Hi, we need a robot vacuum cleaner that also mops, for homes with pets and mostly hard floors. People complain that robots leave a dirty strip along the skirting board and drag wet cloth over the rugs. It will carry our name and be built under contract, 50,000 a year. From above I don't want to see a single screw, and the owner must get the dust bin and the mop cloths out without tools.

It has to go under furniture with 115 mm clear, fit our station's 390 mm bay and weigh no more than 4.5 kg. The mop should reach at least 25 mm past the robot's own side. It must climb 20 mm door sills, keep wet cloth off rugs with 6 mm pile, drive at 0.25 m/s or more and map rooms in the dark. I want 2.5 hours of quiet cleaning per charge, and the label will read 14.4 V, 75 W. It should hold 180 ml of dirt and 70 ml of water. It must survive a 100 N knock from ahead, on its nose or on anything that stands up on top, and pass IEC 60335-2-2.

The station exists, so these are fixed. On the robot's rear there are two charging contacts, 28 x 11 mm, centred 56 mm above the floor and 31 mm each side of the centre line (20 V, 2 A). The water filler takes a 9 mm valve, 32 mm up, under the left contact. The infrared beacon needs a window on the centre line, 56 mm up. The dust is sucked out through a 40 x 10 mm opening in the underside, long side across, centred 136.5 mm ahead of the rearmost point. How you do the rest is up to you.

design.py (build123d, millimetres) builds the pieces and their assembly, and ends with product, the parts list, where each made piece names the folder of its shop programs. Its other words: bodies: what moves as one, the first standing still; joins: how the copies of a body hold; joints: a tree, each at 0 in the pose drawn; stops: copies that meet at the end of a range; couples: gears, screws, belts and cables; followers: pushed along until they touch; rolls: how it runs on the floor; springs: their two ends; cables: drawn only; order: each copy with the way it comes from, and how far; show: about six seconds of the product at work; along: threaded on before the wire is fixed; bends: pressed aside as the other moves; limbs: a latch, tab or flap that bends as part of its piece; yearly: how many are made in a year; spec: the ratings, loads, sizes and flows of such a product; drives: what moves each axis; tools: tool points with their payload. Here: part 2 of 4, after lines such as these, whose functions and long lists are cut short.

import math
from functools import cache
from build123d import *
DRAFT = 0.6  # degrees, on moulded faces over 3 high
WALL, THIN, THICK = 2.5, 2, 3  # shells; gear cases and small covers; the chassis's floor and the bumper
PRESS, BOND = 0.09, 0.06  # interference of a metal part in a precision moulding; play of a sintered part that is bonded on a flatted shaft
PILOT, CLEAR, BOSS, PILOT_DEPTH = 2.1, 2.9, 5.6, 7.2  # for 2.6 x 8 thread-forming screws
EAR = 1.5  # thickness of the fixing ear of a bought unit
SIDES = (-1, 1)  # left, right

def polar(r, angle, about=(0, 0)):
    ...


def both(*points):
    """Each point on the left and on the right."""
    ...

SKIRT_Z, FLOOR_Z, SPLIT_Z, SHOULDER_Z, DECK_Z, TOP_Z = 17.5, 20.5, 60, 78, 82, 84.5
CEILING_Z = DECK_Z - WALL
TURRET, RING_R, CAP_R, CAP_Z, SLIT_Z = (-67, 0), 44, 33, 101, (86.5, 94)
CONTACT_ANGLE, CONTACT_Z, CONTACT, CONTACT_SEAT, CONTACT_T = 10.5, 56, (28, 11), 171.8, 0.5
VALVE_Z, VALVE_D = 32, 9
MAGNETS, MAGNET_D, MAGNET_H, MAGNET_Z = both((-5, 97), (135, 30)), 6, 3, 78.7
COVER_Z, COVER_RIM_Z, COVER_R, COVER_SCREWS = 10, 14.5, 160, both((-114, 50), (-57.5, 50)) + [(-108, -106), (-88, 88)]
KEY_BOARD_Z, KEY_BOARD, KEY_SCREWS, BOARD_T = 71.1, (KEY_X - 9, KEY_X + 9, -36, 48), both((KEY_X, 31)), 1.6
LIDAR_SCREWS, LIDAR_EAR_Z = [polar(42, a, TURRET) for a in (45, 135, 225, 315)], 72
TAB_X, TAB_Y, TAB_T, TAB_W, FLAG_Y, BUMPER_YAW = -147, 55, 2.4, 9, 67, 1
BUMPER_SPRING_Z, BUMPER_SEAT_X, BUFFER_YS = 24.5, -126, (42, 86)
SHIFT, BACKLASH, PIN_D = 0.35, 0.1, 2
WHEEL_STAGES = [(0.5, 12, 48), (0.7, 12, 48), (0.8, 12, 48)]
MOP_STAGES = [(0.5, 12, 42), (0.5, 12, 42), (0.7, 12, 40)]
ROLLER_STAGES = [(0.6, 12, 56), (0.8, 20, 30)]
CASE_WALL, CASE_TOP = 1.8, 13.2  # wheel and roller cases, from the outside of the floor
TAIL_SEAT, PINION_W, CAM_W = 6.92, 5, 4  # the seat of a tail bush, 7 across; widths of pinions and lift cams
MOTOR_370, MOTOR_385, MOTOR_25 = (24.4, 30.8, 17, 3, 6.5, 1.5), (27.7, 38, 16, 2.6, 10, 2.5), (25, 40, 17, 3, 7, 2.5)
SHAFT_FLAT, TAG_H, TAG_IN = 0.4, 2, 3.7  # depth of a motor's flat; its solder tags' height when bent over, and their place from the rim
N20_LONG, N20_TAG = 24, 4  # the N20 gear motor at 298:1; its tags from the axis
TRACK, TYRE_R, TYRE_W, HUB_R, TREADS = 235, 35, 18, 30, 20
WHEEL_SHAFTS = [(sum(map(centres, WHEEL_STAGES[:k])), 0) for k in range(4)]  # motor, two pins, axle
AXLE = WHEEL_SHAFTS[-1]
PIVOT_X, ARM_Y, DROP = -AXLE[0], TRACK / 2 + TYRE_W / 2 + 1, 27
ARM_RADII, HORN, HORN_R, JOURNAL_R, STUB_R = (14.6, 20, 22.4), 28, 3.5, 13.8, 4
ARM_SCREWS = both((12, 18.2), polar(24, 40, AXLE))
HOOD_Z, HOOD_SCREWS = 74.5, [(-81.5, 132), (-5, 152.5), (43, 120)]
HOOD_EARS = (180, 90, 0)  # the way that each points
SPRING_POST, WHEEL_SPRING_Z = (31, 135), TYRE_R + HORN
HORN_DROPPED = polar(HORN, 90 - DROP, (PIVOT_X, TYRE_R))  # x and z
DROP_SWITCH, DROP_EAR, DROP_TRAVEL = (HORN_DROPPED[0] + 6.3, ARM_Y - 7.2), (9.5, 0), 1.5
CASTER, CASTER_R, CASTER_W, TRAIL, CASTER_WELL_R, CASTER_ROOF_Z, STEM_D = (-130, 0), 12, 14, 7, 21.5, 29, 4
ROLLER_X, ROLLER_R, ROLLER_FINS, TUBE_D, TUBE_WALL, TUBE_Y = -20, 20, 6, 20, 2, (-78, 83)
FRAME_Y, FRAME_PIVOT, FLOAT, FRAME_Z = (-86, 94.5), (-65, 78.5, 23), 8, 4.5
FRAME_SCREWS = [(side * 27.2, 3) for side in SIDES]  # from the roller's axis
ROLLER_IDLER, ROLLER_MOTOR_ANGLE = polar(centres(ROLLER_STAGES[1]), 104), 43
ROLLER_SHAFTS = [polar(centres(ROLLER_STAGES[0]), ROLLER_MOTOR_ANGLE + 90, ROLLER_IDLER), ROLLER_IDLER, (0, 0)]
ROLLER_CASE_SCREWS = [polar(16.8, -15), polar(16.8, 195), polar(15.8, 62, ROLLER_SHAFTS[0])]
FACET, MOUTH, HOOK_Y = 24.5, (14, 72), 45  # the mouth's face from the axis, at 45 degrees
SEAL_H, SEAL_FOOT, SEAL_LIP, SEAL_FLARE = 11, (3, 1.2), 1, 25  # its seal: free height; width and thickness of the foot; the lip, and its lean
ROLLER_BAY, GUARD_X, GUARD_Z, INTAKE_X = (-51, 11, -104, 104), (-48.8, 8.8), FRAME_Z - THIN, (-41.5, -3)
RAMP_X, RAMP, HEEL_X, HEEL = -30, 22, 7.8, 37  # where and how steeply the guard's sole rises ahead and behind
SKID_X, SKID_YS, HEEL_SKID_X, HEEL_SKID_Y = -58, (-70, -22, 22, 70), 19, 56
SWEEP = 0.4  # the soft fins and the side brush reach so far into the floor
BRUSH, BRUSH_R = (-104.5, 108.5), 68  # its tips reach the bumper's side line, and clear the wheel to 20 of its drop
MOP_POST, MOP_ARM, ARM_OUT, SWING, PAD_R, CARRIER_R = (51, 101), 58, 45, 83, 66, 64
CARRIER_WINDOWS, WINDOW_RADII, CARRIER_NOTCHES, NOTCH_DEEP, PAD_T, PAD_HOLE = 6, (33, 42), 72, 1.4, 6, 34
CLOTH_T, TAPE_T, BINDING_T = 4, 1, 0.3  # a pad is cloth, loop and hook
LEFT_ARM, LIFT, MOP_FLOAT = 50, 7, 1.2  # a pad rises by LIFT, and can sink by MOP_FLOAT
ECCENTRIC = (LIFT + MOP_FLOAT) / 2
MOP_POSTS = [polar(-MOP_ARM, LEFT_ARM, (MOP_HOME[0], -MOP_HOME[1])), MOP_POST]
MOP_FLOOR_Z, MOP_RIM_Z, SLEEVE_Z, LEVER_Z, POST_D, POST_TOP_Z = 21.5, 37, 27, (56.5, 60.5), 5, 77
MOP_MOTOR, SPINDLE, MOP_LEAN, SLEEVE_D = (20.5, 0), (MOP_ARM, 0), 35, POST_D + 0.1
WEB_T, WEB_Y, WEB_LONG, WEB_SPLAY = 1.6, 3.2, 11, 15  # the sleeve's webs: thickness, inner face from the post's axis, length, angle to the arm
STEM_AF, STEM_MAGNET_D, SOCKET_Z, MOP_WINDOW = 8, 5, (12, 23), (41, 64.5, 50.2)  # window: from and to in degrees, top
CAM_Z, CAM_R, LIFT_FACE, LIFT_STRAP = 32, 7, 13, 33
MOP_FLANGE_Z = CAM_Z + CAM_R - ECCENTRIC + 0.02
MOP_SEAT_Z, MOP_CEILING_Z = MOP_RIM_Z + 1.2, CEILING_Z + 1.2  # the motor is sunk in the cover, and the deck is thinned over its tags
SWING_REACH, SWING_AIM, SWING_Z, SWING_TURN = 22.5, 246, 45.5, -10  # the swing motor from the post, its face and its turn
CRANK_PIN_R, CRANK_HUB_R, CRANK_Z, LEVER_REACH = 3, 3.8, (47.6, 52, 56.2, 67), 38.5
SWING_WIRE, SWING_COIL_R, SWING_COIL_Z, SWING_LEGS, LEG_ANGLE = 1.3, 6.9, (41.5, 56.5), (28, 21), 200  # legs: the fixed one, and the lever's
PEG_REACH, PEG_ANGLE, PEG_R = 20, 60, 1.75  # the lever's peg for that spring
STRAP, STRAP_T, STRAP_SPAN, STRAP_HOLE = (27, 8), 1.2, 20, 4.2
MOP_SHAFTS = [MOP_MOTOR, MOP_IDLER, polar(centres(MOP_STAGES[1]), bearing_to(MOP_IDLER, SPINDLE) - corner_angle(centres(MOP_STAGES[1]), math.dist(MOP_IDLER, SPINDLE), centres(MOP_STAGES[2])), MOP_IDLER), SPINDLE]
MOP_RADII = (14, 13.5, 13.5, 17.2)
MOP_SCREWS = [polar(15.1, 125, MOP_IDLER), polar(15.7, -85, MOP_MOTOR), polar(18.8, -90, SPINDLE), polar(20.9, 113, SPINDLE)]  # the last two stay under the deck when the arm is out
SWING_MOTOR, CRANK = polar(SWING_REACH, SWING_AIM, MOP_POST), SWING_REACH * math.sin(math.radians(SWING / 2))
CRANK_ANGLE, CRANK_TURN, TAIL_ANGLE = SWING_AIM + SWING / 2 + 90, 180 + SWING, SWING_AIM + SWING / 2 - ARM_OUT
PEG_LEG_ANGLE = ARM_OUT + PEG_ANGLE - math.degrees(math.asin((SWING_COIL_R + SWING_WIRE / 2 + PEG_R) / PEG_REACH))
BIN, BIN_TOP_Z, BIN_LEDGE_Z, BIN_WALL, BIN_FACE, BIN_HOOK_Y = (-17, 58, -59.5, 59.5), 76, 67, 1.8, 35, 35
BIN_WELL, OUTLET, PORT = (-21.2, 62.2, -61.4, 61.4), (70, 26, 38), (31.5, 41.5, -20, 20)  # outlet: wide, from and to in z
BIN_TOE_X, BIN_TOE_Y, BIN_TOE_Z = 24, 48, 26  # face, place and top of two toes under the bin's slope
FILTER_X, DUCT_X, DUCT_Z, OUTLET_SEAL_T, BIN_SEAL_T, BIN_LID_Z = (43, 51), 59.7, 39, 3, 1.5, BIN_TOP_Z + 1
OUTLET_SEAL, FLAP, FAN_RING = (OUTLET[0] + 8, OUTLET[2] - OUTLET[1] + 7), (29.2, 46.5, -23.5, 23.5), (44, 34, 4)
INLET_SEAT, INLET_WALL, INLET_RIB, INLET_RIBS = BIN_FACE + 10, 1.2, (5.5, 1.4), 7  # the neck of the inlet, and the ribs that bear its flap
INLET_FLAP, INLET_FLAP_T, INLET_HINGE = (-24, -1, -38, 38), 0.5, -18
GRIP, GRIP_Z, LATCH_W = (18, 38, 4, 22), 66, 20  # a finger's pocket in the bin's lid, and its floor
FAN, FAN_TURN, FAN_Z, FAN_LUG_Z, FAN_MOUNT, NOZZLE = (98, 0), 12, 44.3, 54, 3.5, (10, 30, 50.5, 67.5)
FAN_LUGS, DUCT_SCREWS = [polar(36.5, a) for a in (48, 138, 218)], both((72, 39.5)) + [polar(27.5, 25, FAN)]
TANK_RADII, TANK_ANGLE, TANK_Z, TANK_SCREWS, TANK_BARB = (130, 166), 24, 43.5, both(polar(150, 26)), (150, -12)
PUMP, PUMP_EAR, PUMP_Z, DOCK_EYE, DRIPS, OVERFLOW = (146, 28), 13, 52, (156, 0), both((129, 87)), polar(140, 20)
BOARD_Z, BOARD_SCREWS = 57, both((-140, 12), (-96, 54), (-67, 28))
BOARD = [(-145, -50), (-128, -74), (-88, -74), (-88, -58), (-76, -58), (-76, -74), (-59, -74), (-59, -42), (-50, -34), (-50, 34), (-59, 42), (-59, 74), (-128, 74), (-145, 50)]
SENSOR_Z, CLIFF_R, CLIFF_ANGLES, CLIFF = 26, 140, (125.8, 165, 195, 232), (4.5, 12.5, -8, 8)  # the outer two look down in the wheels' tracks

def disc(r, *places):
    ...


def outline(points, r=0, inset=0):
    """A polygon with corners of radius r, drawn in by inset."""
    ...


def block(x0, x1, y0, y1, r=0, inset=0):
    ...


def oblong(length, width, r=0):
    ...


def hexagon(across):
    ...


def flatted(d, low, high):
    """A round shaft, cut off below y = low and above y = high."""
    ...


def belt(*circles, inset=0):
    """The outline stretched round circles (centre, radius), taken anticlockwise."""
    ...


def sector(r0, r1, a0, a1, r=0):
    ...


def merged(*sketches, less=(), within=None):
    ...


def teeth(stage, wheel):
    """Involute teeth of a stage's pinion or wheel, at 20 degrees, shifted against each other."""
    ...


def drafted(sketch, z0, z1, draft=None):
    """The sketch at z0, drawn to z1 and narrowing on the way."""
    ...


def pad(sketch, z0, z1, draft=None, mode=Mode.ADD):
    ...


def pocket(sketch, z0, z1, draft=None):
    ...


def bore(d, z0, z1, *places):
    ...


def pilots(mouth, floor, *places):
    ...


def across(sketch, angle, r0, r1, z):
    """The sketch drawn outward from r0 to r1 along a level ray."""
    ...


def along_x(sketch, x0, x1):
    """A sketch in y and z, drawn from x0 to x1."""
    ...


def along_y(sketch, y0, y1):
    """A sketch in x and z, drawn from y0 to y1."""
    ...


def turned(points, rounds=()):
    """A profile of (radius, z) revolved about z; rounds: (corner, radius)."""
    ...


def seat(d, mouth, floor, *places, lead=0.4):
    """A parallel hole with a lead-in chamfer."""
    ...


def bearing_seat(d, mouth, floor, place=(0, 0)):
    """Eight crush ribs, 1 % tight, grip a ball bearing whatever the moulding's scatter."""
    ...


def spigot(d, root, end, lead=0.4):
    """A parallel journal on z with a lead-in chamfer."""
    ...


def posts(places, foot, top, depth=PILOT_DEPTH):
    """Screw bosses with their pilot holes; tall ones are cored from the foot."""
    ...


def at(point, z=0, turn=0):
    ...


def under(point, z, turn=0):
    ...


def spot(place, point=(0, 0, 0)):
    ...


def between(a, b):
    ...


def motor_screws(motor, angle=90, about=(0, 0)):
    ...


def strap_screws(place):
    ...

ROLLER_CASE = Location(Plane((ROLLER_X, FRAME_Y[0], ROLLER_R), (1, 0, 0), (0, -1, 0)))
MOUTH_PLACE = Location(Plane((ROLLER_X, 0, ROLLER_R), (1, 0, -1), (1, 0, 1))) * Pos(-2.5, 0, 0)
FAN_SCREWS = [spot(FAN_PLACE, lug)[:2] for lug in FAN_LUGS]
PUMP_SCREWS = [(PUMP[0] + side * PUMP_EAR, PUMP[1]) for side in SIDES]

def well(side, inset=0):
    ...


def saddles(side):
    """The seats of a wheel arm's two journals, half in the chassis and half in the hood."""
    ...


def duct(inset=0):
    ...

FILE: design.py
def make_contact(folded=True):
    """A channel whose tabs pass through the wall and are folded over behind it."""
    half, t, deep, tip = CONTACT[0] / 2, CONTACT_T, 2.5, 3.5
    section = lambda inset: block(-half, half, -deep - t if folded else -30, t, 2 * t - inset, inset)
    unfolded = deep - t + math.pi / 2 * 1.5 * t + tip - 2 * t
    with BuildPart() as part:
        add(along_y(section(0), -CONTACT[1] / 2, CONTACT[1] / 2))
        add(along_y(section(t), -10, 10), mode=Mode.SUBTRACT)
        add(along_y(block(tip - half, half - tip, -10, -1) if folded else block(-20, 20, -40, -unfolded), -10, 10), mode=Mode.SUBTRACT)
    return part.part


def make_strap():
    """Holds a gear motor or a pivot in its cradle"""
    with BuildPart() as part:
        pad(oblong(*STRAP, 3), 0, STRAP_T)
        bore(CLEAR, 0, STRAP_T, *strap_screws(Pos()))
        bore(STRAP_HOLE, 0, STRAP_T)
    return part.part


def make_main_board():
    with BuildPart() as part:
        pad(outline(BOARD, 1.5), 0, BOARD_T)
        bore(3.2, 0, BOARD_T, *BOARD_SCREWS)
    return part.part


def make_key_board():
    with BuildPart() as part:
        pad(block(*KEY_BOARD, 1.5), 0, BOARD_T)
        bore(3.2, 0, BOARD_T, *KEY_SCREWS)
    return part.part


# Gears

def rim_and_web(stage, z0, z1, hub_r):
    """A toothed wheel from z0 to z1, cored out from the side of z1 to a web of even thickness."""
    pad(teeth(stage, True), z0, z1, 0)
    pocket(merged(disc(stage[0] * (stage[2] / 2 - 4.5)), less=[disc(hub_r)]), z0 + math.copysign(2.2, z1 - z0), z1, 0)


def compound_gear(stages, wheel_z, pinion_z, hub_z, relief=0):
    """The wheel of one stage and the pinion of the next, on a hub that runs on a steel pin."""
    with BuildPart() as part:
        rim_and_web(stages[0], *wheel_z, 3)
        pad(teeth(stages[1], False), *pinion_z, 0)
        pad(disc(2.1), wheel_z[0], hub_z[0])
        pad(disc(2.1), wheel_z[0], hub_z[1])
        bore(PIN_D + 0.12, *hub_z)
        if relief:
            pocket(disc(PIN_D / 2 + 0.2), hub_z[0], hub_z[0] + relief)
    return part.part


def d_cut(shaft, grow=0):
    return flatted(shaft + grow, -shaft, (shaft + grow) / 2 - SHAFT_FLAT)


def pinion(stage, shaft):
    with BuildPart() as part:
        pad(teeth(stage, False), 0, PINION_W, 0)
        pocket(d_cut(shaft, BOND), 0, PINION_W, 0)
    return part.part


def make_pinion():
    return pinion(WHEEL_STAGES[0], 2)


def make_roller_pinion():
    return pinion(ROLLER_STAGES[0], 2.3)


CASE_ROOM = (THIN + 0.15, CASE_TOP - 0.15)
MOP_ROOM = (MOP_FLOOR_Z + THIN + 0.15, MOP_RIM_Z - 0.15)


def make_wheel_gear_1():
    return compound_gear(WHEEL_STAGES[:2], (7.5, 3.5), (7.5, CASE_ROOM[1]), CASE_ROOM)


def make_wheel_gear_2():
    return compound_gear(WHEEL_STAGES[1:], (8.2, 12.7), (8.2, CASE_ROOM[0]), CASE_ROOM)


def make_roller_gear():
    with BuildPart() as part:
        add(compound_gear(ROLLER_STAGES, (8.2, 12.2), (8.2, 2.5), CASE_ROOM))
        pocket(merged(disc(5.3), less=[disc(3)]), 2.5, 8.2)
    return part.part


def make_mop_gear_1():
    return compound_gear(MOP_STAGES[:2], (33, 36.5), (33, 29.1), MOP_ROOM, 5.4)


def make_mop_gear_2():
    return compound_gear(MOP_STAGES[1:], (29.2, 32.7), (29.2, MOP_ROOM[0]), MOP_ROOM)


# Wheel modules, in the arm's frame: x from pivot to axle, z outboard

def arm_plan(inset=0):
    nose, waist, tail = ((WHEEL_SHAFTS[k], r) for k, r in zip((0, 2, 3), ARM_RADII))
    return belt(nose, waist, tail, waist, inset=inset)


def gear_case(plan, screws, pins, motor, motor_at, motor_angle):
    """Floor, wall and bosses of a gear case, with its pin holes and the motor's seat."""
    pad(merged(plan(-0.1), disc(BOSS / 2 + 0.1, *screws)), 0, CASE_TOP, 1)
    pocket(plan(CASE_WALL), CASE_TOP, THIN)
    pilots(CASE_TOP, THIN, *screws)
    seat(PIN_D + 0.04, THIN, 0.6, *pins, lead=0.3)
    bore(motor[4] + 0.1, 0, THIN, motor_at)
    bore(motor[3] + 0.3, 0, THIN, *motor_screws(motor, motor_angle, motor_at))


def gear_cover(plan, screws, pins):
    """A plate with a spigot that locates it in the case."""
    pad(merged(plan(0), disc(BOSS / 2, *screws)), CASE_TOP, CASE_TOP + THIN)
    pad(merged(plan(CASE_WALL + 0.1), less=[plan(CASE_WALL + 1.2)]), CASE_TOP, CASE_TOP - 0.4)
    bore(CLEAR, CASE_TOP, CASE_TOP + THIN, *screws)
    seat(PIN_D + 0.04, CASE_TOP, CASE_TOP + 1.45, *pins, lead=0.3)


def make_left_arm():
    with BuildPart() as part:
        gear_case(arm_plan, ARM_SCREWS, WHEEL_SHAFTS[1:3], MOTOR_370, (0, 0), 90)
        # Horn, with a peg for the spring that ends at the hood's wall, and one for the drop switch
        pad(merged(block(-HORN_R, HORN_R, ARM_RADII[0] - 1, HORN), disc(HORN_R, (0, HORN))), 0, THIN)
        pad(disc(2, (0, HORN)), THIN, 14.9)
        pad(disc(2, (0, HORN)), 0, -10)
        # Sleeve round the motor, which ends in the inner journal
        pad(disc(ARM_RADII[0] + 0.1), 0, -20.7, 1)
        pad(disc(JOURNAL_R), -20.7, -23.7, 1)
        pocket(disc(MOTOR_370[0] / 2 + 0.4), -23.7, 0)
        # Seat of the axle's bush
        pad(disc(7.5, AXLE), 0, -4)
        seat(11 - PRESS, THIN, -4, AXLE)
    return part.part


def make_right_arm():
    with BuildPart() as part:
        add(make_left_arm())
        mirror(about=Plane.XZ, mode=Mode.REPLACE)
    return part.part


def make_arm_cover():
    with BuildPart() as part:
        gear_cover(arm_plan, ARM_SCREWS, WHEEL_SHAFTS[1:3])
        pad(disc(STUB_R), CASE_TOP + THIN, CASE_TOP + THIN + 3)
        pocket(disc(STUB_R - 1.8), CASE_TOP + THIN + 3, CASE_TOP + THIN)
        pad(disc(5.3, AXLE), CASE_TOP, CASE_TOP - 2)
        pad(disc(5.3, AXLE), CASE_TOP + THIN, CASE_TOP + THIN + 1.3)
        seat(TAIL_SEAT, CASE_TOP - 2, CASE_TOP + THIN, AXLE)
    return part.part


def make_axle_gear():
    """Die cast in one with the axle, which bears the stalled motor and a kerb."""
    with BuildPart() as part:
        pad(teeth(WHEEL_STAGES[2], True), 5.1, 2.4)
        pad(teeth(WHEEL_STAGES[2], True), 5.1, 7.8)
        pocket(merged(disc(15.5), less=[disc(4)]), 7.8, 5.4)
        fillet(part.edges().filter_by_position(Axis.Z, 5.3, 5.5), 0.5)
        pad(disc(5.5), 2.4, THIN + 0.1)
        pad(disc(3.97), THIN + 0.1, -4.2)
        pad(flatted(7.3, -2.8, 2.8), -4.2, -15)
        pad(disc(3.2), 7.8, CASE_TOP - 2.15)
        pad(disc(1.97), CASE_TOP - 2.15, CASE_TOP + THIN - 0.4)
        chamfer(part.edges().group_by(Axis.Z)[-1], 0.3)
        pocket(disc(1.2), -15, -6, 1.5)
    return part.part


def hub_rim():
    return drafted(disc(HUB_R), -17, -1).fuse(drafted(disc(HUB_R), -17, -1 - TYRE_W))


def make_hub():
    with BuildPart() as part:
        add(hub_rim())
        pocket(disc(HUB_R - THIN), -1, -15)
        pocket(disc(HUB_R - THIN), -1 - TYRE_W, -17)
        with PolarLocations(0, 6):
            pad(block(9, HUB_R - 1, -0.7, 0.7), -15, -5)
        pad(disc(10), -15, -1)  # labyrinth round the arm's boss
        pocket(disc(8.4), -1, -15)
        pad(disc(5.8), -15, -4.2)
        pocket(flatted(7.4, -2.85, 2.85), -4.2, -15)
        bore(CLEAR, -17, -15)
    return part.part


def make_tyre():
    middle, step = -1 - TYRE_W / 2, 360 / TREADS
    with BuildPart() as part:
        for side in SIDES:
            grooves = [at((0, 0), 0, step * (k + side / 4)) * block(TYRE_R - 1.8, TYRE_R + 1, -1.7, 1.7) for k in range(TREADS)]
            pad(merged(disc(TYRE_R), less=grooves), middle, middle + side * TYRE_W / 2)
        add(hub_rim(), mode=Mode.SUBTRACT)
    return part.part


def wheel_hood():
    """Closes the well and the saddles; one rib stops the arm at both ends of its swing."""
    stop_x = HORN_DROPPED[0] + HORN_R
    x, y = DROP_SWITCH
    ear, top = (x + DROP_EAR[0], y), TYRE_R + THIN
    ears = [at(screw, 0, angle) for screw, angle in zip(HOOD_SCREWS, HOOD_EARS)]
    gusset = along_y(outline([(-5, top), (3, top), (-5, top + 14)]), -2, 2) & drafted(oblong(12, 1.8), top, top + 15)
    with BuildPart() as part:
        pad(merged(well(1), *(place * block(-5.5, 3.5, -5.6, 5.6, 1) for place in ears)), TYRE_R, top)
        pad(well(1), top, HOOD_Z)
        add([place * Pos(0, side * 4.3, 0) * gusset for place in ears for side in SIDES])
        pocket(well(1, THIN), TYRE_R, HOOD_Z - THIN)
        add(saddles(1), mode=Mode.SUBTRACT)
        bore(CLEAR, TYRE_R, TYRE_R + THIN, *HOOD_SCREWS)
        pad(block(stop_x - 0.1, 8, ARM_Y, ARM_Y + 2.2), HOOD_Z - THIN, TYRE_R + ARM_RADII[2] + 0.02)
        pad(disc(BOSS / 2, ear), HOOD_Z - THIN, HOOD_Z - PILOT_DEPTH)
        bore(PILOT, HOOD_Z - PILOT_DEPTH, HOOD_Z, ear)
        pocket(block(x - 6.2, x + 3.5, y - 6.7, y + 6.7), HOOD_Z - THIN, HOOD_Z)
    return part.part


def make_right_hood():
    """Its rib bears the swing spring's fixed leg, at any height of the mop."""
    beside = -SWING_COIL_R - SWING_WIRE / 2
    with BuildPart() as part:
        add(wheel_hood())
        pad(at(MOP_POST, 0, LEG_ANGLE) * block(SWING_LEGS[0] - 5, SWING_LEGS[0] - 3, beside + 0.06, beside - 6), TYRE_R, LEVER_Z[0] - 2)
    return part.part


def make_left_hood():
    with BuildPart() as part:
        add(wheel_hood())
        mirror(about=Plane.XZ, mode=Mode.REPLACE)
    return part.part


# Caster

FORK_Z = (CASTER_ROOF_Z - 3, CASTER_ROOF_Z - 0.5)


def caster_axle_hole():
    return along_y(disc((3 - PRESS) / 2, (TRAIL, CASTER_R)), -12, 12)


def make_caster_fork():
    with BuildPart() as part:
        pad(disc(CASTER_WELL_R - 2), *FORK_Z)
        pad(disc(5), FORK_Z[1], CASTER_ROOF_Z - 0.05)
        cheek = belt(((TRAIL, CASTER_R), 4.5), ((7, FORK_Z[0] + 4), 8), ((-7, FORK_Z[0] + 4), 8))
        for side in SIDES:
            add(along_y(cheek, side * 7, side * 11) & drafted(block(-16, 16, side * (CASTER_W / 2 + 0.2), side * (CASTER_W / 2 + 3)), FORK_Z[0], 5))
        pad(disc(3.6), FORK_Z[1], CASTER_ROOF_Z + 4.5)
        add(caster_axle_hole(), mode=Mode.SUBTRACT)
        seat(STEM_D - PRESS, FORK_Z[0], CASTER_ROOF_Z + 4.5, lead=0.3)
    return part.part


def make_caster_wheel():
    half = CASTER_W / 2
    with BuildPart() as part:
        with BuildSketch(Plane.XZ):
            with BuildLine():
                crown = ThreePointArc((CASTER_R - 1.6, -half), (CASTER_R, 0), (CASTER_R - 1.6, half))
                Polyline(crown @ 1, (1.6, half), (1.6, -half), crown @ 0)
            make_face()
        revolve(axis=Axis.Z)
        for side in SIDES:
            add(turned([(3.8, side * 1.2), (CASTER_R - 3.2, side * 1.2), (CASTER_R - 3.1, side * half), (3.7, side * half)]), mode=Mode.SUBTRACT)
    return part.part


STEM = dict(head=(7, 1.2), groove=(3.2, 14.1, 14.8), length=16.5)


def make_caster_stem():
    """Cold headed, with a rolled groove for a DIN 6799 clip."""
    (head, high), (groove, z0, z1), r, length = STEM["head"], STEM["groove"], STEM_D / 2, STEM["length"]
    profile = [(0, -high), (head / 2, -high), (head / 2, 0), (r, 0), (r, z0), (groove / 2, z0), (groove / 2, z1), (r, z1), (r, length), (0, length)]
    with BuildPart() as part:
        add(turned(profile, [(profile[1], 0.3), (profile[8], 0.3)]))
    return part.part


# Roller unit

def sole(x, rise=0):
    """A point on the guard's underside. It rises ahead, to let crumbs in and to ride over a sill, and behind."""
    return x, GUARD_Z + rise + max(0, (RAMP_X - x) * math.tan(math.radians(RAMP)), (x - HEEL_X) * math.tan(math.radians(HEEL)))


def tunnel(inner=False):
    """The frame's section round the roller's axis: round in front, with a flat at 45 degrees for the mouth."""
    low, r = FRAME_Z - ROLLER_R, FACET - 2.3 * inner
    foot, waist = (r + 0.3, r) if inner else (r - 0.2, r + 0.1)
    crest, flat = 28 - 2.5 * inner, r * math.sqrt(2)
    front = [(-foot, low)] if inner else [(-foot, sole(ROLLER_X - foot, THIN)[1] - ROLLER_R), (RAMP_X - ROLLER_X, low)]
    with BuildSketch() as sketch:
        with BuildLine():
            Polyline((-waist, 3), *front, (foot, low), (waist, 3), (r - 0.15, flat - r + 0.15), (flat - crest, crest), polar(r, 102))
            ThreePointArc(polar(r, 102), polar(r, 140), (-waist, 3))
        make_face()
    return sketch.sketch


def frame_openings():
    """The mouth, and the notch in which the roller's end bearing sits."""
    x = spot(MOUTH_PLACE, (0, 0, FACET))[0]
    half = MOUTH[0] / 2 / math.sqrt(2)
    return [drafted(block(x - half, x + half, -MOUTH[1] / 2, MOUTH[1] / 2, 2), 24, 50), drafted(block(ROLLER_X - 9.3, ROLLER_X + 9.3, FRAME_Y[1] - 4, FRAME_Y[1] + 1), FRAME_Z - 1, ROLLER_R + 5.05)]


def frame_pilots():
    return ROLLER_CASE * drafted(disc(PILOT / 2, *FRAME_SCREWS), 1, -PILOT_DEPTH, 0)


def make_roller_frame():
    axis, (x, y, z) = at((ROLLER_X, ROLLER_R)), FRAME_PIVOT
    with BuildPart() as part:
        add(along_y(axis * tunnel(), *FRAME_Y))
        add(along_x(outline([(FRAME_Y[1], z), (FRAME_Y[1] - 0.3, 50), (100, 50), (100, 0), (FRAME_Y[1] - 0.25, 0)]), -60, 20), mode=Mode.SUBTRACT)
        add(along_y(axis * tunnel(True), FRAME_Y[0] - 1, FRAME_Y[1]) & drafted(block(-60, 20, -100, FRAME_Y[1] - 2.2), FRAME_Z - 1, 50), mode=Mode.SUBTRACT)
        add(frame_openings(), mode=Mode.SUBTRACT)
        for side in SIDES:
            # Trailing arm with its pivot pin
            plan = block(x - 3, ROLLER_X - FACET + 1.5, side * (y + 4.3), side * (y + 7.3))
            pad(plan, z - 2, z)
            pad(plan, z, z + 3)
            add(along_y(disc(2, (x, z)), side * (y - 3.5), side * (y + 5)))
            # Ledges for the guard's hooks, and a lug that rests on the chassis
            pad(merged(*(block(ROLLER_X + way * (FACET - 1), ROLLER_X + way * (FACET + 1.3), side * (HOOK_Y - 7), side * (HOOK_Y + 7)) for way in SIDES)), FLOOR_Z, z)
            pad(block(ROLLER_X + FACET - 1, ROLLER_BAY[1] + 3, side * 20, side * 30), FLOOR_Z, z)
        add(ROLLER_CASE * drafted(disc(3, *FRAME_SCREWS), -9, -0.1, 0))
        add(frame_pilots(), mode=Mode.SUBTRACT)
    return part.part


def hook(reach, ramp=0):
    """A snap hook that stands on z = 0 and catches a ledge on its -x side, reach above; the ledge's edge is x = 0. With a ramp it lets go to a pull."""
    tip, root, back = reach + ramp, 0.35 - 0.011 * reach, 2.6 if ramp else 2.1
    profile = outline([(0.35, 0), (back, 0), (back - 0.5, tip + 2.6), (0.6, tip + 2.6), (-0.55, tip + 0.6), (-0.55, tip), (root, reach - ramp * root / 0.55)])
    return along_y(profile, -6, 6) & drafted(block(-3, 3, -5, 5), 0, tip + 3)


def hook_window(reach, ramp=0, wide=10):
    """The way of the steel that forms the hook's catch."""
    return drafted(block(0.37 - (reach + THIN) / 8, 0.37, -wide / 2 - 0.3, wide / 2 + 0.3), -THIN - 1, reach + ramp)


def skid(tip, y):
    """It carries the guard's ramp on to x = tip, and bears on the frame's wall."""
    back, top = ROLLER_X + math.copysign(FACET + 0.2, tip), sole(tip, 1)[1]
    profile = [sole(tip), (tip, top), (back, top), sole(back), *[sole(HEEL_X)] * (tip > 0)]
    return along_y(outline(profile), y - 3, y + 3) & drafted(block(tip + math.copysign(1, tip), back, y - 1.3, y + 1.3), GUARD_Z, top + 1)


def guard_hooks():
    """Place, reach and ramp. The front hooks are toes; the rear pair comes off at about 20 N."""
    rows = ((-1, sole(ROLLER_X - FACET - 1.3, THIN)[1], 0), (1, FRAME_Z, 0.45))
    return [(at((ROLLER_X + way * (FACET + 1.3), side * HOOK_Y), z, 90 - 90 * way), FRAME_PIVOT[2] - z + 0.05, ramp) for way, z, ramp in rows for side in SIDES]


def make_guard():
    front, rear = GUARD_X
    section = outline([sole(front), sole(RAMP_X), sole(HEEL_X), sole(rear), (rear, FRAME_Z), sole(RAMP_X, THIN), sole(front, THIN)])
    with BuildPart() as part:
        add(along_y(section, FRAME_Y[0], FRAME_Y[1] + 3))
        pocket(block(*INTAKE_X, TUBE_Y[0] - 0.5, TUBE_Y[1] + 0.5, 1), GUARD_Z, ROLLER_R, 0)
        add([place * hook_window(*catch) for place, *catch in guard_hooks()], mode=Mode.SUBTRACT)
        add([place * hook(*catch) for place, *catch in guard_hooks()])
        add([skid(SKID_X, y) for y in SKID_YS] + [skid(HEEL_SKID_X, side * HEEL_SKID_Y) for side in SIDES])
        # Seat and back stop of the end bearing
        pad(block(ROLLER_X - 8.8, ROLLER_X + 8.8, FRAME_Y[1] - 2.2, FRAME_Y[1] + 0.6), FRAME_Z, ROLLER_R - 5.05)
        pad(block(ROLLER_X - 4, ROLLER_X + 4, FRAME_Y[1] + 0.1, FRAME_Y[1] + 1.9), FRAME_Z, ROLLER_R + 2)
    return part.part


SCRAPER = [(0, 0), (4.5, 0), (4.5, 1), (-0.5, 1), (-5, -FRAME_Z), (-3.7, -FRAME_Z)]  # from the intake's rear edge
SCRAPER_LENGTH = TUBE_Y[1] - TUBE_Y[0] - 1


def make_scraper():
    """A rubber lip behind the roller: it closes the gap to the floor, and leads grit up to the mouth."""
    with BuildPart() as part:
        pad(outline(SCRAPER), 0, SCRAPER_LENGTH, 0)
    return part.part


def roller_plan(inset=0):
    motor, idler, output = zip(ROLLER_SHAFTS, (14.2, 19.8, 15.2))
    return belt(output, idler, motor, idler, inset=inset)


def make_roller_case():
    """Its floor is also the left end wall of the roller's tunnel."""
    with BuildPart() as part:
        pad(merged(tunnel(), disc(3.2, *FRAME_SCREWS)), 0, THIN)
        gear_case(roller_plan, ROLLER_CASE_SCREWS, [ROLLER_IDLER], MOTOR_385, ROLLER_SHAFTS[0], ROLLER_MOTOR_ANGLE)
        bore(CLEAR, 0, THIN, *FRAME_SCREWS)
        pad(disc(12.5), 0, -4.5)
        bearing_seat(21, THIN, -3)  # for a 6801
        bore(18, -4.5, -3)
    return part.part


def make_roller_cover():
    with BuildPart() as part:
        gear_cover(roller_plan, ROLLER_CASE_SCREWS, [ROLLER_IDLER])
        pad(disc(5.3), CASE_TOP + THIN, CASE_TOP + 4.2)
        seat(TAIL_SEAT, CASE_TOP, CASE_TOP + 3)
    return part.part


def make_socket_gear():
    with BuildPart() as part:
        rim_and_web(ROLLER_STAGES[1], 2.7, 7.8, 3.5)
        pad(disc(7), 2.7, THIN)
        spigot(12 + PRESS, THIN, -5)
        pad(disc(2.5), 7.8, CASE_TOP - 0.15)
        spigot(3.9, 7.8, CASE_TOP + 2.7, 0.3)
        pocket(oblong(6.3, 6.3), -5, 2.5)
        pocket(disc(0.95), CASE_TOP + 2.7, 2.5)
    return part.part


TUBE_LENGTH, FIN_BORE = TUBE_Y[1] - TUBE_Y[0], TUBE_D - 0.5


def make_roller_tube():
    with BuildPart() as part:
        pad(disc(TUBE_D / 2), 0, TUBE_LENGTH, 0)
        bore(TUBE_D - 2 * TUBE_WALL, 0, TUBE_LENGTH)
    return part.part


def make_roller_fins():
    """A rubber sleeve whose fins run in a V; their ends lead, and sweep dirt toward the mouth."""
    section = merged(disc(TUBE_D / 2 + 1.5), *(at((0, 0), 0, 50 + 360 * k / ROLLER_FINS) * block(0, ROLLER_R + SWEEP, -0.8, 0.8) for k in range(ROLLER_FINS)))
    with BuildPart() as part:
        add(Solid.extrude_linear_with_rotation(Plane.YZ * section.face(), (0, 0, 0), (TUBE_LENGTH / 2, 0, 0), -40))
        mirror(about=Plane.YZ)
        add(along_x(disc(FIN_BORE / 2), -TUBE_LENGTH, TUBE_LENGTH), mode=Mode.SUBTRACT)
    return part.part


def roller_end():
    """A flange against hair, and a spigot that is bonded into the tube."""
    pad(disc(15), 0, THIN)
    spigot(TUBE_D - 2 * TUBE_WALL - 0.06, 0, -8)
    pocket(disc(TUBE_D / 2 - TUBE_WALL - 1.8), -8, 0)


def make_drive_end():
    with BuildPart() as part:
        roller_end()
        pad(oblong(6.1, 6.1, 0.8), THIN, 9)
        chamfer(part.edges().group_by(Axis.Z)[-1], 0.5)
        bore(2.5, 0, 7)
    return part.part


def make_idle_end():
    with BuildPart() as part:
        roller_end()
        pad(disc(3.3), 0, -7.5)
        seat(3 - PRESS, THIN, -6)
    return part.part


def make_end_bearing():
    with BuildPart() as part:
        pad(oblong(18, 10, 0.6), 9, 0)
        pocket(merged(*(block(side * 3.6, side * 7.2, -3.2, 3.2) for side in SIDES)), 9, 1.8)
        seat(3.15, 0, 9)
    return part.part


def make_mouth_seal():
    """A flared lip, drawn free: the bin presses it 0.5 aside, and it folds further as the roller rises. The suction draws it tight."""
    land, foot = SEAL_FOOT
    plan = lambda grow: oblong(MOUTH[0] + 2 * grow, MOUTH[1] + 2 * grow, 3 + grow)
    with BuildPart() as part:
        pad(plan(land + SEAL_LIP), 0, SEAL_H, -SEAL_FLARE)
        pocket(plan(land + foot * math.tan(math.radians(SEAL_FLARE))), foot, SEAL_H, -SEAL_FLARE)
        pocket(plan(0.2), 0, foot)
    return part.part


def brush_cone(thick):
    """The cone in which the side brush's arms slope to the floor."""
    return turned([(11, 7.9 + thick), (BRUSH_R, thick - SWEEP), (BRUSH_R, -SWEEP), (11, 7.9 - thick)])


def make_side_brush():
    """Three soft arms that fork into fingers"""
    arm = merged(block(8, 40, -2.6, 2.6), *(at((30, 0), 0, a) * block(0, BRUSH_R - 30, -0.6, 0.6) for a in (-11, 0, 11)))
    with BuildPart() as part:
        with PolarLocations(0, 3):
            pad(arm, 0, 9, 0)
        add(brush_cone(1), mode=Mode.INTERSECT)
        pad(disc(13), 6.3, 9)
        pad(disc(4.3), 9, 15)
        pocket(flatted(4.04, -3, 1.52), 15, 9, 0)
        bore(2.2, 6, 9)
    return part.part

# Mop modules, in the arm's frame at its lowest: the post at the origin, the spindle on x; gears, post and cams are greased

def mop_plan(inset=0):
    motor, first, second, spindle = zip(MOP_SHAFTS, MOP_RADII)
    return belt(motor, second, spindle, first, inset=inset)


def make_mop_case(reamed=True):
    floor = MOP_FLOOR_Z + THIN
    with BuildPart() as part:
        pad(merged(mop_plan(), disc(BOSS / 2, *MOP_SCREWS)), MOP_RIM_Z, MOP_FLOOR_Z)
        # Sleeve on the post, with the flange that the lift cam raises and a hexagon for the lever
        pad(disc(12.5), MOP_RIM_Z, MOP_FLANGE_Z)
        pad(disc(5.1), MOP_RIM_Z - 1, SLEEVE_Z)
        pad(disc(5.1), MOP_RIM_Z, LEVER_Z[0])
        pad(hexagon(8), *LEVER_Z, 0)
        # Two splayed webs carry the pad's load from the case's wall to the sleeve
        pad(merged(*(at((0, 0), 0, side * WEB_SPLAY) * block(0, WEB_LONG, side * WEB_Y, side * (WEB_Y + WEB_T)) for side in SIDES)), MOP_FLANGE_Z, SLEEVE_Z)
        pocket(disc(SLEEVE_D / 2 - 0.25 * (not reamed)), SLEEVE_Z, LEVER_Z[1], 0 if reamed else DRAFT)
        pocket(mop_plan(CASE_WALL), MOP_RIM_Z, floor)
        pilots(MOP_RIM_Z, floor, *MOP_SCREWS)
        seat(PIN_D + 0.04, floor, floor - 1.25, *MOP_SHAFTS[1:3], lead=0.3)
        # Seats of the 6801 bearing and the lip seal
        pad(disc(12.6, SPINDLE), MOP_FLOOR_Z, 15)
        bearing_seat(21, floor, floor - 5, SPINDLE)
        seat(18 - PRESS, 15, floor - 5, SPINDLE)
    return part.part


def make_mop_cover():
    top = MOP_RIM_Z + THIN
    with BuildPart() as part:
        pad(merged(mop_plan(), disc(BOSS / 2, *MOP_SCREWS)), MOP_RIM_Z, top)
        pad(merged(mop_plan(CASE_WALL + 0.1), less=[mop_plan(CASE_WALL + 1.2), disc(3.2, *motor_screws(MOTOR_370, MOP_LEAN + 90, MOP_MOTOR))]), MOP_RIM_Z, MOP_RIM_Z - 0.4)
        bore(CLEAR, MOP_RIM_Z, top, *MOP_SCREWS)
        seat(PIN_D + 0.04, MOP_RIM_Z, MOP_RIM_Z + 1.3, *MOP_SHAFTS[1:3], lead=0.3)
        bore(MOTOR_370[0] + 0.4, MOP_SEAT_Z, top, MOP_MOTOR)
        bore(MOTOR_370[4] + 0.1, MOP_RIM_Z, top, MOP_MOTOR)
        bore(MOTOR_370[3] + 0.3, MOP_RIM_Z, top, *motor_screws(MOTOR_370, MOP_LEAN + 90, MOP_MOTOR))
        # Seat of the 685 bearing
        pad(disc(7.2, SPINDLE), MOP_RIM_Z, 33)
        pad(disc(7.2, SPINDLE), top, top + 1)
        bearing_seat(11, 33, 38, SPINDLE)
        bore(8.5, 38, 38.5, SPINDLE)
    return part.part


def make_spindle():
    """The last gear, with a hexagon socket and a magnet's pocket for the carrier's stem."""
    with BuildPart() as part:
        rim_and_web(MOP_STAGES[2], 24, 28.9, 4.8)
        pad(disc(7.2), 24, MOP_FLOOR_Z + THIN)
        pad(disc((12 + PRESS) / 2), 24, MOP_FLOOR_Z - 3, 0)
        pad(disc(6), MOP_FLOOR_Z - 3, SOCKET_Z[0], 1)
        chamfer(part.edges().group_by(Axis.Z)[0], 0.4)
        # The lower bearing locates it; it slips into the 685, with 0.3 of end float
        pad(disc(3.3), 28.9, 32.7)
        spigot(4.96, 32.7, 38)
        pocket(hexagon(STEM_AF + 0.25), *SOCKET_Z)
        bore(MAGNET_D + 0.06, SOCKET_Z[1], SOCKET_Z[1] + MAGNET_H)
        pocket(disc(1.1), 38, 27.5)
    return part.part


STEM_Z = (SOCKET_Z[0] + MOP_FLOAT - 0.1, SOCKET_Z[1] + MOP_FLOAT - 0.04)


def make_carrier():
    top = PAD_T + THIN
    with BuildPart() as part:
        pad(disc(CARRIER_R), PAD_T, top)
        chamfer(part.edges().group_by(Axis.Z)[-1], 0.8)
        with PolarLocations(0, CARRIER_WINDOWS):
            pocket(sector(*WINDOW_RADII, -21, 21, 3), PAD_T, top)
        with PolarLocations(0, CARRIER_NOTCHES, 180 / CARRIER_NOTCHES):
            pocket(outline([(CARRIER_R - NOTCH_DEEP, 0), *both((CARRIER_R + NOTCH_DEEP, 2 * NOTCH_DEEP))]), PAD_T, top)
        # Hub, and a cored stem with the magnet that holds it in the spindle
        add(turned([(0, top), (15, top), (7, STEM_Z[0]), (0, STEM_Z[0])]))
        add(turned([(0, PAD_T), (14.3, PAD_T), (6.3, STEM_Z[0] - THIN), (0, STEM_Z[0] - THIN)]), mode=Mode.SUBTRACT)
        pad(hexagon(STEM_AF), *STEM_Z)
        chamfer(part.edges().group_by(Axis.Z)[-1], 0.5)
        pocket(disc(1.9), STEM_Z[0] - THIN, STEM_Z[1] - MAGNET_H - 1.5)
        bore(STEM_MAGNET_D + 0.06, STEM_Z[1] - MAGNET_H, STEM_Z[1])
    return part.part


def make_mop_pad():
    return ring(PAD_HOLE, 2 * (PAD_R - BINDING_T), CLOTH_T)


def make_loop_backing():
    """Sewn on the cloth, so that the pad peels off for washing."""
    return ring(PAD_HOLE, 2 * (PAD_R - BINDING_T), TAPE_T)


def make_hook_ring():
    return ring(2 * WINDOW_RADII[1] + 2, 2 * CARRIER_R - 6, TAPE_T)


def make_binding():
    """A tape that is sewn round the edge of cloth and backing; it is drawn only where it isn't sunk in the pile"""
    inner, top = PAD_R - BINDING_T, CLOTH_T + TAPE_T
    with BuildPart() as part:
        add(turned([(inner, 0), (PAD_R, 0), (PAD_R, top + BINDING_T), (PAD_R - 4, top + BINDING_T), (PAD_R - 4, top), (inner, top)]))
    return part.part


def n20_shaft(grow=0):
    return flatted(3 + grow, -2, 1 + grow / 2)


def make_lift_cam():
    """An eccentric: on its lower stop it leaves the pad on the floor, and half a turn later it holds it up."""
    with BuildPart() as part:
        pad(disc(CAM_R, (0, -ECCENTRIC)), 0, CAM_W, 0)
        pocket(n20_shaft(BOND), 0, CAM_W, 0)
    return part.part


def crank_plan():
    return belt(((0, 0), CRANK_HUB_R + 1.6), ((CRANK, 0), CRANK_PIN_R + 1.6))


def make_swing_cam():
    """A crank whose tall pin pushes the lever in, at any height of the mop. Its hub runs in the bracket, which spares the motor's bush."""
    with BuildPart() as part:
        pad(disc(CRANK_HUB_R), *CRANK_Z[:2], 0)
        pad(crank_plan(), *CRANK_Z[1:3], 0)
        pad(disc(CRANK_PIN_R, (CRANK, 0)), *CRANK_Z[2:], 0)
        pocket(n20_shaft(BOND), CRANK_Z[0], CRANK_Z[2], 0)
    return part.part


def make_swing_bracket():
    """Holds the swing motor down, is centred on its boss, and is the crank's bearing."""
    top, screws = CRANK_Z[1] - SWING_Z - 0.3, strap_screws(Pos())
    with BuildPart() as part:
        pad(belt(((0, 0), 6.5), (screws[1], 3.4), ((0, 0), 6.5), (screws[0], 3.4)), 0, THIN)
        pad(disc(CRANK_HUB_R + 1.9), THIN, top)
        seat(2 * CRANK_HUB_R + 0.15, top, 1.3)
        bore(4.1, 0, THIN)
        bore(CLEAR, 0, THIN, *screws)
    return part.part


def make_swing_lever():
    """The crank bears on its tail, and the swing spring on the peg that hangs from its short arm."""
    face, peg = -CRANK_PIN_R - 0.02, polar(PEG_REACH, PEG_ANGLE)
    tail = at((0, 0), 0, TAIL_ANGLE) * outline([(0, face), (LEVER_REACH, face), (LEVER_REACH, face - 3), (12, face - 6), (0, face - 4.5)], 0.5)
    with BuildPart() as part:
        pad(merged(disc(7.3), tail, belt(((0, 0), 5), (peg, PEG_R + 0.8))), LEVER_Z[0], LEVER_Z[0] + 3)
        pad(disc(6.5), LEVER_Z[0] + 3, LEVER_Z[1])
        pad(disc(PEG_R, peg), LEVER_Z[0], LEVER_Z[0] - 4)
        pocket(hexagon(8 - PRESS), *LEVER_Z, 0)
    return part.part


# Bin, air and water

def behind_mouth(distance):
    return MOUTH_PLACE * drafted(oblong(200, 200), distance, 200, 0)


INLET = (*(spot(MOUTH_PLACE, (side * MOUTH[0] / 2, 0, BIN_FACE))[0] for side in SIDES), -MOUTH[1] / 2, MOUTH[1] / 2)  # as seen from above


def bin_openings():
    """The inlet in the sloping face, and the outlet in the rear wall."""
    return [drafted(block(*INLET, 2), DUCT_Z, BIN_LEDGE_Z), across(oblong(OUTLET[0], OUTLET[2] - OUTLET[1], 2), 0, BIN[1] - 3.5, BIN[1] + 2, sum(OUTLET[1:]) / 2)]


def make_bin():
    floor = FLOOR_Z + BIN_WALL
    with BuildPart() as part:
        pad(block(*BIN, 5), BIN_LEDGE_Z, FLOOR_Z)
        add(behind_mouth(BIN_FACE), mode=Mode.INTERSECT)
        pad(merged(*(at(toe) * block(0, 6, -0.8, 0.8) for toe in both((BIN_TOE_X, BIN_TOE_Y)))), BIN_TOE_Z, FLOOR_Z)
        pad(block(*BIN, 6, -1.3), BIN_LEDGE_Z, BIN_LEDGE_Z + THIN)
        pad(block(*BIN, 5), BIN_LEDGE_Z + THIN, BIN_TOP_Z)
        add(drafted(block(*BIN, 3.2, BIN_WALL), BIN_TOP_Z, floor) & behind_mouth(BIN_FACE + BIN_WALL), mode=Mode.SUBTRACT)
        # Guides of the filter
        pad(merged(*(block(x, x + way * 2.1, side * (BIN[3] - 6), side * (BIN[3] - 1)) for x, way in ((FILTER_X[0] - 0.05, -1), (FILTER_X[1] + 0.05, 1)) for side in SIDES)), floor, BIN_TOP_Z)
        # The inlet rises as a neck above the dirt, and its flap lies on the sloping end
        with BuildSketch(mode=Mode.PRIVATE) as ribs:
            with Locations((INLET[0] - INLET_RIB[0] / 2, 0)), GridLocations(0, (MOUTH[1] - 6) / (INLET_RIBS - 1), 1, INLET_RIBS):
                Rectangle(*INLET_RIB)
        neck = drafted(block(*INLET, 2 + INLET_WALL, -INLET_WALL), DUCT_Z, BIN_TOP_Z) + drafted(ribs.sketch, BIN_LEDGE_Z - 14, BIN_TOP_Z)
        add((neck & behind_mouth(BIN_FACE + 1)) - behind_mouth(INLET_SEAT))
        add(bin_openings(), mode=Mode.SUBTRACT)
        pocket(block(*PORT, 2), FLOOR_Z, floor)
    return part.part


BIN_HOOKS, BIN_LATCH = [under((BIN[1] + 1.3, side * BIN_HOOK_Y), BIN_LID_Z) for side in SIDES], under((BIN[0] - 1.3, 0), BIN_LID_Z, 180)
BIN_REACH = BIN_LID_Z - BIN_LEDGE_Z + 0.05


def latch():
    """A thin hook that goes on as a tab, under which the bin's slope leaves room for a finger; 6 N frees it."""
    end = BIN_REACH + 9
    profile = outline([(0.35, 0), (1.7, 0), (1.52, end), (0.38, end), (0.3, BIN_REACH + 2.2), (-0.45, BIN_REACH + 0.6), (-0.45, BIN_REACH), (0.24, BIN_REACH)])
    return along_y(profile, -LATCH_W, LATCH_W) & drafted(oblong(6, LATCH_W), 0, end + 1)


def make_bin_lid():
    """Two toes hook under the rear ledge, and the latch holds the front."""
    top = BIN_LID_Z + THIN
    grips = lambda grow: merged(*(block(*GRIP[:2], side * GRIP[2], side * GRIP[3], 4 + grow, -grow) for side in SIDES))
    with BuildPart() as part:
        pad(block(BIN[0] - 3.6, BIN[1] + 3.6, BIN[2] - 1.3, BIN[3] + 1.3, 3), BIN_LID_Z, top)
        pad(merged(block(*BIN, 3.1, BIN_WALL + 0.2), less=[block(*BIN, 2, BIN_WALL + 1.4), block(FILTER_X[0] - 2.6, 70, -70, 70)]), BIN_LID_Z, BIN_LID_Z - 3)
        add([place * hook_window(BIN_REACH) for place in BIN_HOOKS] + [BIN_LATCH * hook_window(BIN_REACH, wide=LATCH_W)], mode=Mode.SUBTRACT)
        add([place * hook(BIN_REACH) for place in BIN_HOOKS] + [BIN_LATCH * latch()])
        # Finger and thumb grip the bar between two pockets; the robot's lid holds the bin down by the rib on it
        pad(grips(BIN_WALL), BIN_LID_Z, GRIP_Z - BIN_WALL)
        pocket(grips(0), top, GRIP_Z)
        pad(block(*GRIP[:2], -0.8, 0.8), top, DECK_Z - 0.1)
    return part.part


def make_inlet_flap():
    """Glued along its upper edge: the air lifts it, and it falls shut on the dirt."""
    with BuildPart() as part:
        pad(block(*INLET_FLAP, 2), 0, INLET_FLAP_T)
    return part.part


BIN_SEAL = (BIN[0] - 1.3, BIN[1] + 1.3, BIN[2] - 1.3, BIN[3] + 1.3, 6)
BIN_SEAL_HOLES = [(x0, x1, BIN[2] + BIN_WALL, BIN[3] - BIN_WALL, r) for x0, x1, r in ((BIN[0] + BIN_WALL, FILTER_X[0] - 2.2, 3), (FILTER_X[1] + 1.5, BIN[1] - BIN_WALL, 1.5))]


def make_bin_seal():
    """Under the bin's lid: it closes the rim and the top of the filter."""
    with BuildPart() as part:
        pad(merged(block(*BIN_SEAL), less=[block(*hole) for hole in BIN_SEAL_HOLES]), 0, BIN_SEAL_T)
    return part.part


def make_port_flap():
    """Glued along one edge under the bin; the station's suction bends it open."""
    with BuildPart() as part:
        pad(block(*FLAP, 3), 0, 1)
    return part.part


def make_outlet_seal():
    with BuildPart() as part:
        pad(oblong(*OUTLET_SEAL, 4), 0, OUTLET_SEAL_T, 0)
        pocket(oblong(OUTLET[0], OUTLET[2] - OUTLET[1], 2), 0, OUTLET_SEAL_T, 0)
    return part.part


def make_duct_cover():
    top = DUCT_Z + WALL
    with BuildPart() as part:
        pad(merged(duct(), disc(3.6, *DUCT_SCREWS), belt((FAN, 12), (FAN_SCREWS[0], 4))), DUCT_Z, top)
        bore(FAN_RING[1], DUCT_Z, top, FAN)
        bore(CLEAR, DUCT_Z, top, *DUCT_SCREWS)
        posts(FAN_SCREWS, top, FAN_LUG_Z)
    return part.part


def make_fan_ring():
    with BuildPart() as part:
        pad(disc(FAN_RING[0] / 2), 0, FAN_RING[2], 0)
        bore(FAN_RING[1], 0, FAN_RING[2])
    return part.part


def make_exhaust_duct():
    """Pressed on the fan's nozzle, along z; it leads the air to the holes in the wall."""
    wide, high = NOZZLE[1] - NOZZLE[0], NOZZLE[3] - NOZZLE[2]
    with BuildPart() as part:
        pad(oblong(wide + 4.2, high + 4.2, 4), 52, 0)
        pocket(oblong(wide + 1.3, high + 1.3, 2.6), 52, 7)
        pocket(oblong(wide + 0.06, high + 0.06, 2), 0, 7)
    return part.part


def tank_plan(inset=0):
    shift = math.degrees(inset / TANK_RADII[0])
    return sector(TANK_RADII[0] + inset, TANK_RADII[1] - inset, shift - TANK_ANGLE, TANK_ANGLE - shift, 6 - inset)


def valve_hole():
    return across(disc(VALVE_D / 2 + 0.04), -CONTACT_ANGLE, TANK_RADII[1] - 4, TANK_RADII[1] + 1, VALVE_Z)


def make_tank():
    with BuildPart() as part:
        pad(tank_plan(), TANK_Z, FLOOR_Z)
        pocket(tank_plan(1.6), TANK_Z, FLOOR_Z + 1.6)
        add(valve_hole(), mode=Mode.SUBTRACT)
        # A standpipe vents the tank, and leads an overfill out under the robot
        pad(disc(3.2, OVERFLOW), FLOOR_Z + 1.6, TANK_Z - 1.2)
        pocket(disc(1.8, OVERFLOW), FLOOR_Z, TANK_Z - 2.8)
        bore(1.2, TANK_Z - 2.8, TANK_Z - 1.2, OVERFLOW)
    return part.part


def make_tank_top():
    """Welded on; it carries the pick-up pipe, the pump and the dock receiver."""
    top = TANK_Z + THIN
    with BuildPart() as part:
        pad(merged(tank_plan(), *(belt((screw, 3.6), (polar(150, side * 20), 8)) for screw, side in zip(TANK_SCREWS, SIDES))), TANK_Z, top)
        pad(merged(tank_plan(1.7), less=[tank_plan(2.9)]), TANK_Z, TANK_Z - 2)
        bore(CLEAR, TANK_Z, top, *TANK_SCREWS)
        pad(disc(2.6, TANK_BARB), TANK_Z, FLOOR_Z + 3)
        pad(disc(1.8, TANK_BARB), top, top + 6)
        pocket(disc(1.4, TANK_BARB), FLOOR_Z + 3, TANK_Z)
        pocket(disc(1, TANK_BARB), top + 6, TANK_Z)
        posts(PUMP_SCREWS + [DOCK_EYE], top, PUMP_Z)
    return part.part



WHEEL_SPRINGS = [((PIVOT_X + 2.05, side * SPRING_POST[1], WHEEL_SPRING_Z), (SPRING_POST[0] - 1.75, side * SPRING_POST[1], WHEEL_SPRING_Z)) for side in SIDES]
BUMPER_SPRINGS = [((TAB_X + TAB_T, side * TAB_Y, BUMPER_SPRING_Z), (BUMPER_SEAT_X, side * TAB_Y, BUMPER_SPRING_Z)) for side in SIDES]
LIFT_SPRINGS = [((*post, LEVER_Z[1] + MOP_FLOAT), (*post, POST_TOP_Z)) for post in MOP_POSTS]
# The swing spring's legs, each from the coil to its tip, about the post
SWING_LEG_LINES = [[(*polar(reach, angle, polar(SWING_COIL_R, angle + 90 * side)), z) for reach in (0, long)] for angle, side, long, z in zip((LEG_ANGLE, PEG_LEG_ANGLE), SIDES, SWING_LEGS, SWING_COIL_Z)]
COILS = {  # wire, outside, fitted length
    "wheel": (0.8, 7, math.dist(*WHEEL_SPRINGS[0])),
    "bumper": (0.4, 6, math.dist(*BUMPER_SPRINGS[0])),
    "lift": (0.5, 7.5, math.dist(*LIFT_SPRINGS[0])),
    "right lift": (0.6, 7.5, math.dist(*LIFT_SPRINGS[1])),
}


def ring(bore_d, outer_d, length):
    with BuildPart() as part:
        pad(disc(outer_d / 2), 0, length, 0)
        bore(bore_d, 0, length)
    return part.part


def coil(wire, outer, length):
    return ring(outer - 2 * wire, outer, length)


def make_wheel_spring():
    return coil(*COILS["wheel"])


def make_bumper_spring():
    return coil(*COILS["bumper"])


def make_lift_spring():
    return coil(*COILS["lift"])


def make_right_lift_spring():
    """Stronger than the left one: it also beats the friction that the swing spring puts on post and crank."""
    return coil(*COILS["right lift"])


def make_swing_spring():
    """A torsion spring, shut in round the sleeve between cover and lever. It holds the arm out with 0.16 N m, more than the pad's torque, and gives way to a wall."""
    (low, high), half = SWING_COIL_Z, SWING_WIRE / 2
    with BuildPart() as part:
        pad(merged(disc(SWING_COIL_R + half), less=[disc(SWING_COIL_R - half)]), low - half, high + half, 0)
        add([between(*ends) * drafted(disc(half - 0.01), 0, long, 0) for ends, long in zip(SWING_LEG_LINES, SWING_LEGS)])
    return part.part


# Standard parts and bought units

def pan_screw(d, length, head, high, point):
    with BuildPart() as part:
        add(turned([(0, -length), (point[0] / 2, -length), (d / 2, point[1] - length), (d / 2, 0), (head / 2, 0), (head / 2, 0.55 * high), (0.32 * head, high), (0, high)]))
        pocket(merged(oblong(0.55 * head, 0.13 * head), oblong(0.13 * head, 0.55 * head)), 0.45 * high, high)
    return part.part


def countersunk_screw(d, length, head):
    with BuildPart() as part:
        add(turned([(0, -length), (0.25, -length), (d / 2, 0.8 * d - length), (d / 2, (d - head) / 2), (head / 2, 0), (0, 0)]))
        pocket(merged(oblong(0.5 * head, 0.13 * head), oblong(0.13 * head, 0.5 * head)), 0, -0.2 * head)
    return part.part


def rod(d, length):
    with BuildPart() as part:
        pad(disc(d / 2), 0, length, 0)
        chamfer(part.edges().filter_by(GeomType.CIRCLE), min(0.1 * d, 0.2))
    return part.part


def bearing_rings(bore_d, outer_d, width):
    return ring(bore_d, bore_d + 0.32 * (outer_d - bore_d), width), ring(bore_d + 0.34 * (outer_d - bore_d), outer_d, width)


def make_clip():
    with BuildPart() as part:
        pad(merged(disc(3.5), less=[disc(1.6), outline([(0, -1.3), (4, -1.6), (4, 1.6), (0, 1.3)])]), 0, 0.6)
    return part.part


def motor_can(motor, shaft, encoder=False):
    """A motor's face lies on z = 0, and its shaft points along z."""
    d, length, _, thread, *boss = motor
    with BuildPart() as part:
        pad(disc(d / 2), 0, -length, 0)
        fillet(part.edges().group_by(Axis.Z)[-1], 0.8)
        pad(disc(boss[0] / 2), 0, boss[1])
        pad(disc(3.2), -length, -length - 1)
        pad(merged(*(at((side * (d / 2 - TAG_IN), 0)) * oblong(0.6, 2.4) for side in SIDES)), -length, -length - TAG_H)
        if encoder:
            pad(disc(d / 2 - 0.5), -length - 1, -length - 2.2)
            pad(disc(6.5), -length - 2.2, -length - 5.5, 0)
        bore(shaft + 0.04, 2 - length, boss[1])
        bore(thread, -4, 0, *motor_screws(motor))
    return part.part


def motor_shaft(motor, shaft, out):
    with BuildPart() as part:
        pad(disc(shaft / 2), 2.05 - motor[1], out - 5.2, 0)
        pad(d_cut(shaft), out - 5.2, out, 0)
    return part.part


def make_brush_shaft():
    with BuildPart() as part:
        pad(disc(2), 2.05 - MOTOR_25[1], 4, 0)
        pad(flatted(4, -3, 1.5), 4, FLOOR_Z - 9, 0)
        bore(2, FLOOR_Z - 15, FLOOR_Z - 9)
    return part.part


def make_n20():
    with BuildPart() as part:
        pad(oblong(12, 10), 0, -9, 0)
        pad(flatted(12, -5, 5), -9, -N20_LONG, 0)
        pad(disc(2), -N20_LONG, -N20_LONG - 1)
        pad(merged(*(at((side * N20_TAG, 0)) * oblong(0.4, 1.5) for side in SIDES)), -N20_LONG, -N20_LONG - 1.5)
        pad(disc(2), 0, 0.7)
        bore(3.04, -8, 0.7)
    return part.part


def n20_output(out):
    with BuildPart() as part:
        pad(disc(1.5), -7.95, 1.5, 0)
        pad(n20_shaft(), 1.5, out, 0)
    return part.part


def make_fan():
    """The volute draws in from below and blows along -y; its driver sits on top, and its lugs hold sleeved rubber mounts."""
    x0, x1, z0, z1 = NOZZLE
    nozzle = lambda inset: along_y(block(x0, x1, z0, z1, 2 - inset / 2, inset), -38, 0)
    with BuildPart() as part:
        pad(disc(21), FAN_Z, z0, 0)
        pad(disc(32), z0 - 0.5, z1 + 0.5, 0)
        fillet(part.edges().filter_by(GeomType.CIRCLE).group_by(SortBy.RADIUS)[-1], 3)
        pad(disc(19), z1, 77, 0)
        add(nozzle(0))
        pad(merged(*(belt(((0, 0), 6), (lug, 3.5)) for lug in FAN_LUGS)), FAN_LUG_Z + 1, FAN_LUG_Z + 1 + EAR)
        pad(disc(3.2, *FAN_LUGS), FAN_LUG_Z, FAN_LUG_Z + FAN_MOUNT, 0)
        bore(CLEAR, FAN_LUG_Z, z1, *FAN_LUGS)
        bore(60, z0 + 1.5, z1 - 1.5)
        bore(32, FAN_Z, z0 + 1.5)
        add(nozzle(1.5), mode=Mode.SUBTRACT)
        bore(4.04, z1 - 1.5, 75)
    return part.part


def make_impeller():
    with BuildPart() as part:
        pad(disc(24), 63, 64.5)
        with PolarLocations(17, 9):
            pad(Rot(0, 0, 40) * oblong(14, 1), 54, 63, 0)
        pad(disc(2), 64.5, 74.95, 0)
    return part.part


def make_lidar():
    """The base with its belt housing and motor, and four ears."""
    ears = [(x - TURRET[0], y) for x, y in LIDAR_SCREWS]
    with BuildPart() as part:
        pad(belt(((0, 0), 32), ((0, 44), 12)), 68, CEILING_Z - 0.5, 0)
        pad(disc(11, (0, 44)), 65, 68)
        pad(merged(*(belt(((0, 0), 8), (ear, 3.8)) for ear in ears)), LIDAR_EAR_Z - EAR, LIDAR_EAR_Z)
        bore(CLEAR, 68, LIDAR_EAR_Z, *ears)
        bore(30.1, 72, CEILING_Z)
    return part.part


def make_lidar_head():
    with BuildPart() as part:
        pad(disc(15), 72.05, CEILING_Z, 0)
        pad(disc(28), CEILING_Z, CAP_Z - 4, 0)
        add(across(disc(3, (-9, 0), (9, 0)), 180, 24, 30, sum(SLIT_Z) / 2), mode=Mode.SUBTRACT)
    return part.part


def eared(body, z0, z1, ears, ear_plate):
    """A small unit whose ears lie on z = 0."""
    pad(body, z0, z1, 0)
    pad(ear_plate, 0, EAR)
    bore(CLEAR, 0, EAR, *ears)


def make_cliff_sensor():
    with BuildPart() as part:
        eared(block(*CLIFF, 1), COVER_Z + THIN + 0.3 - SENSOR_Z, 3, [(0, 0)], block(-3, 6, -3, 3, 1))
        bore(4, -14, -12, *both((8.5, 3.5)))
    return part.part
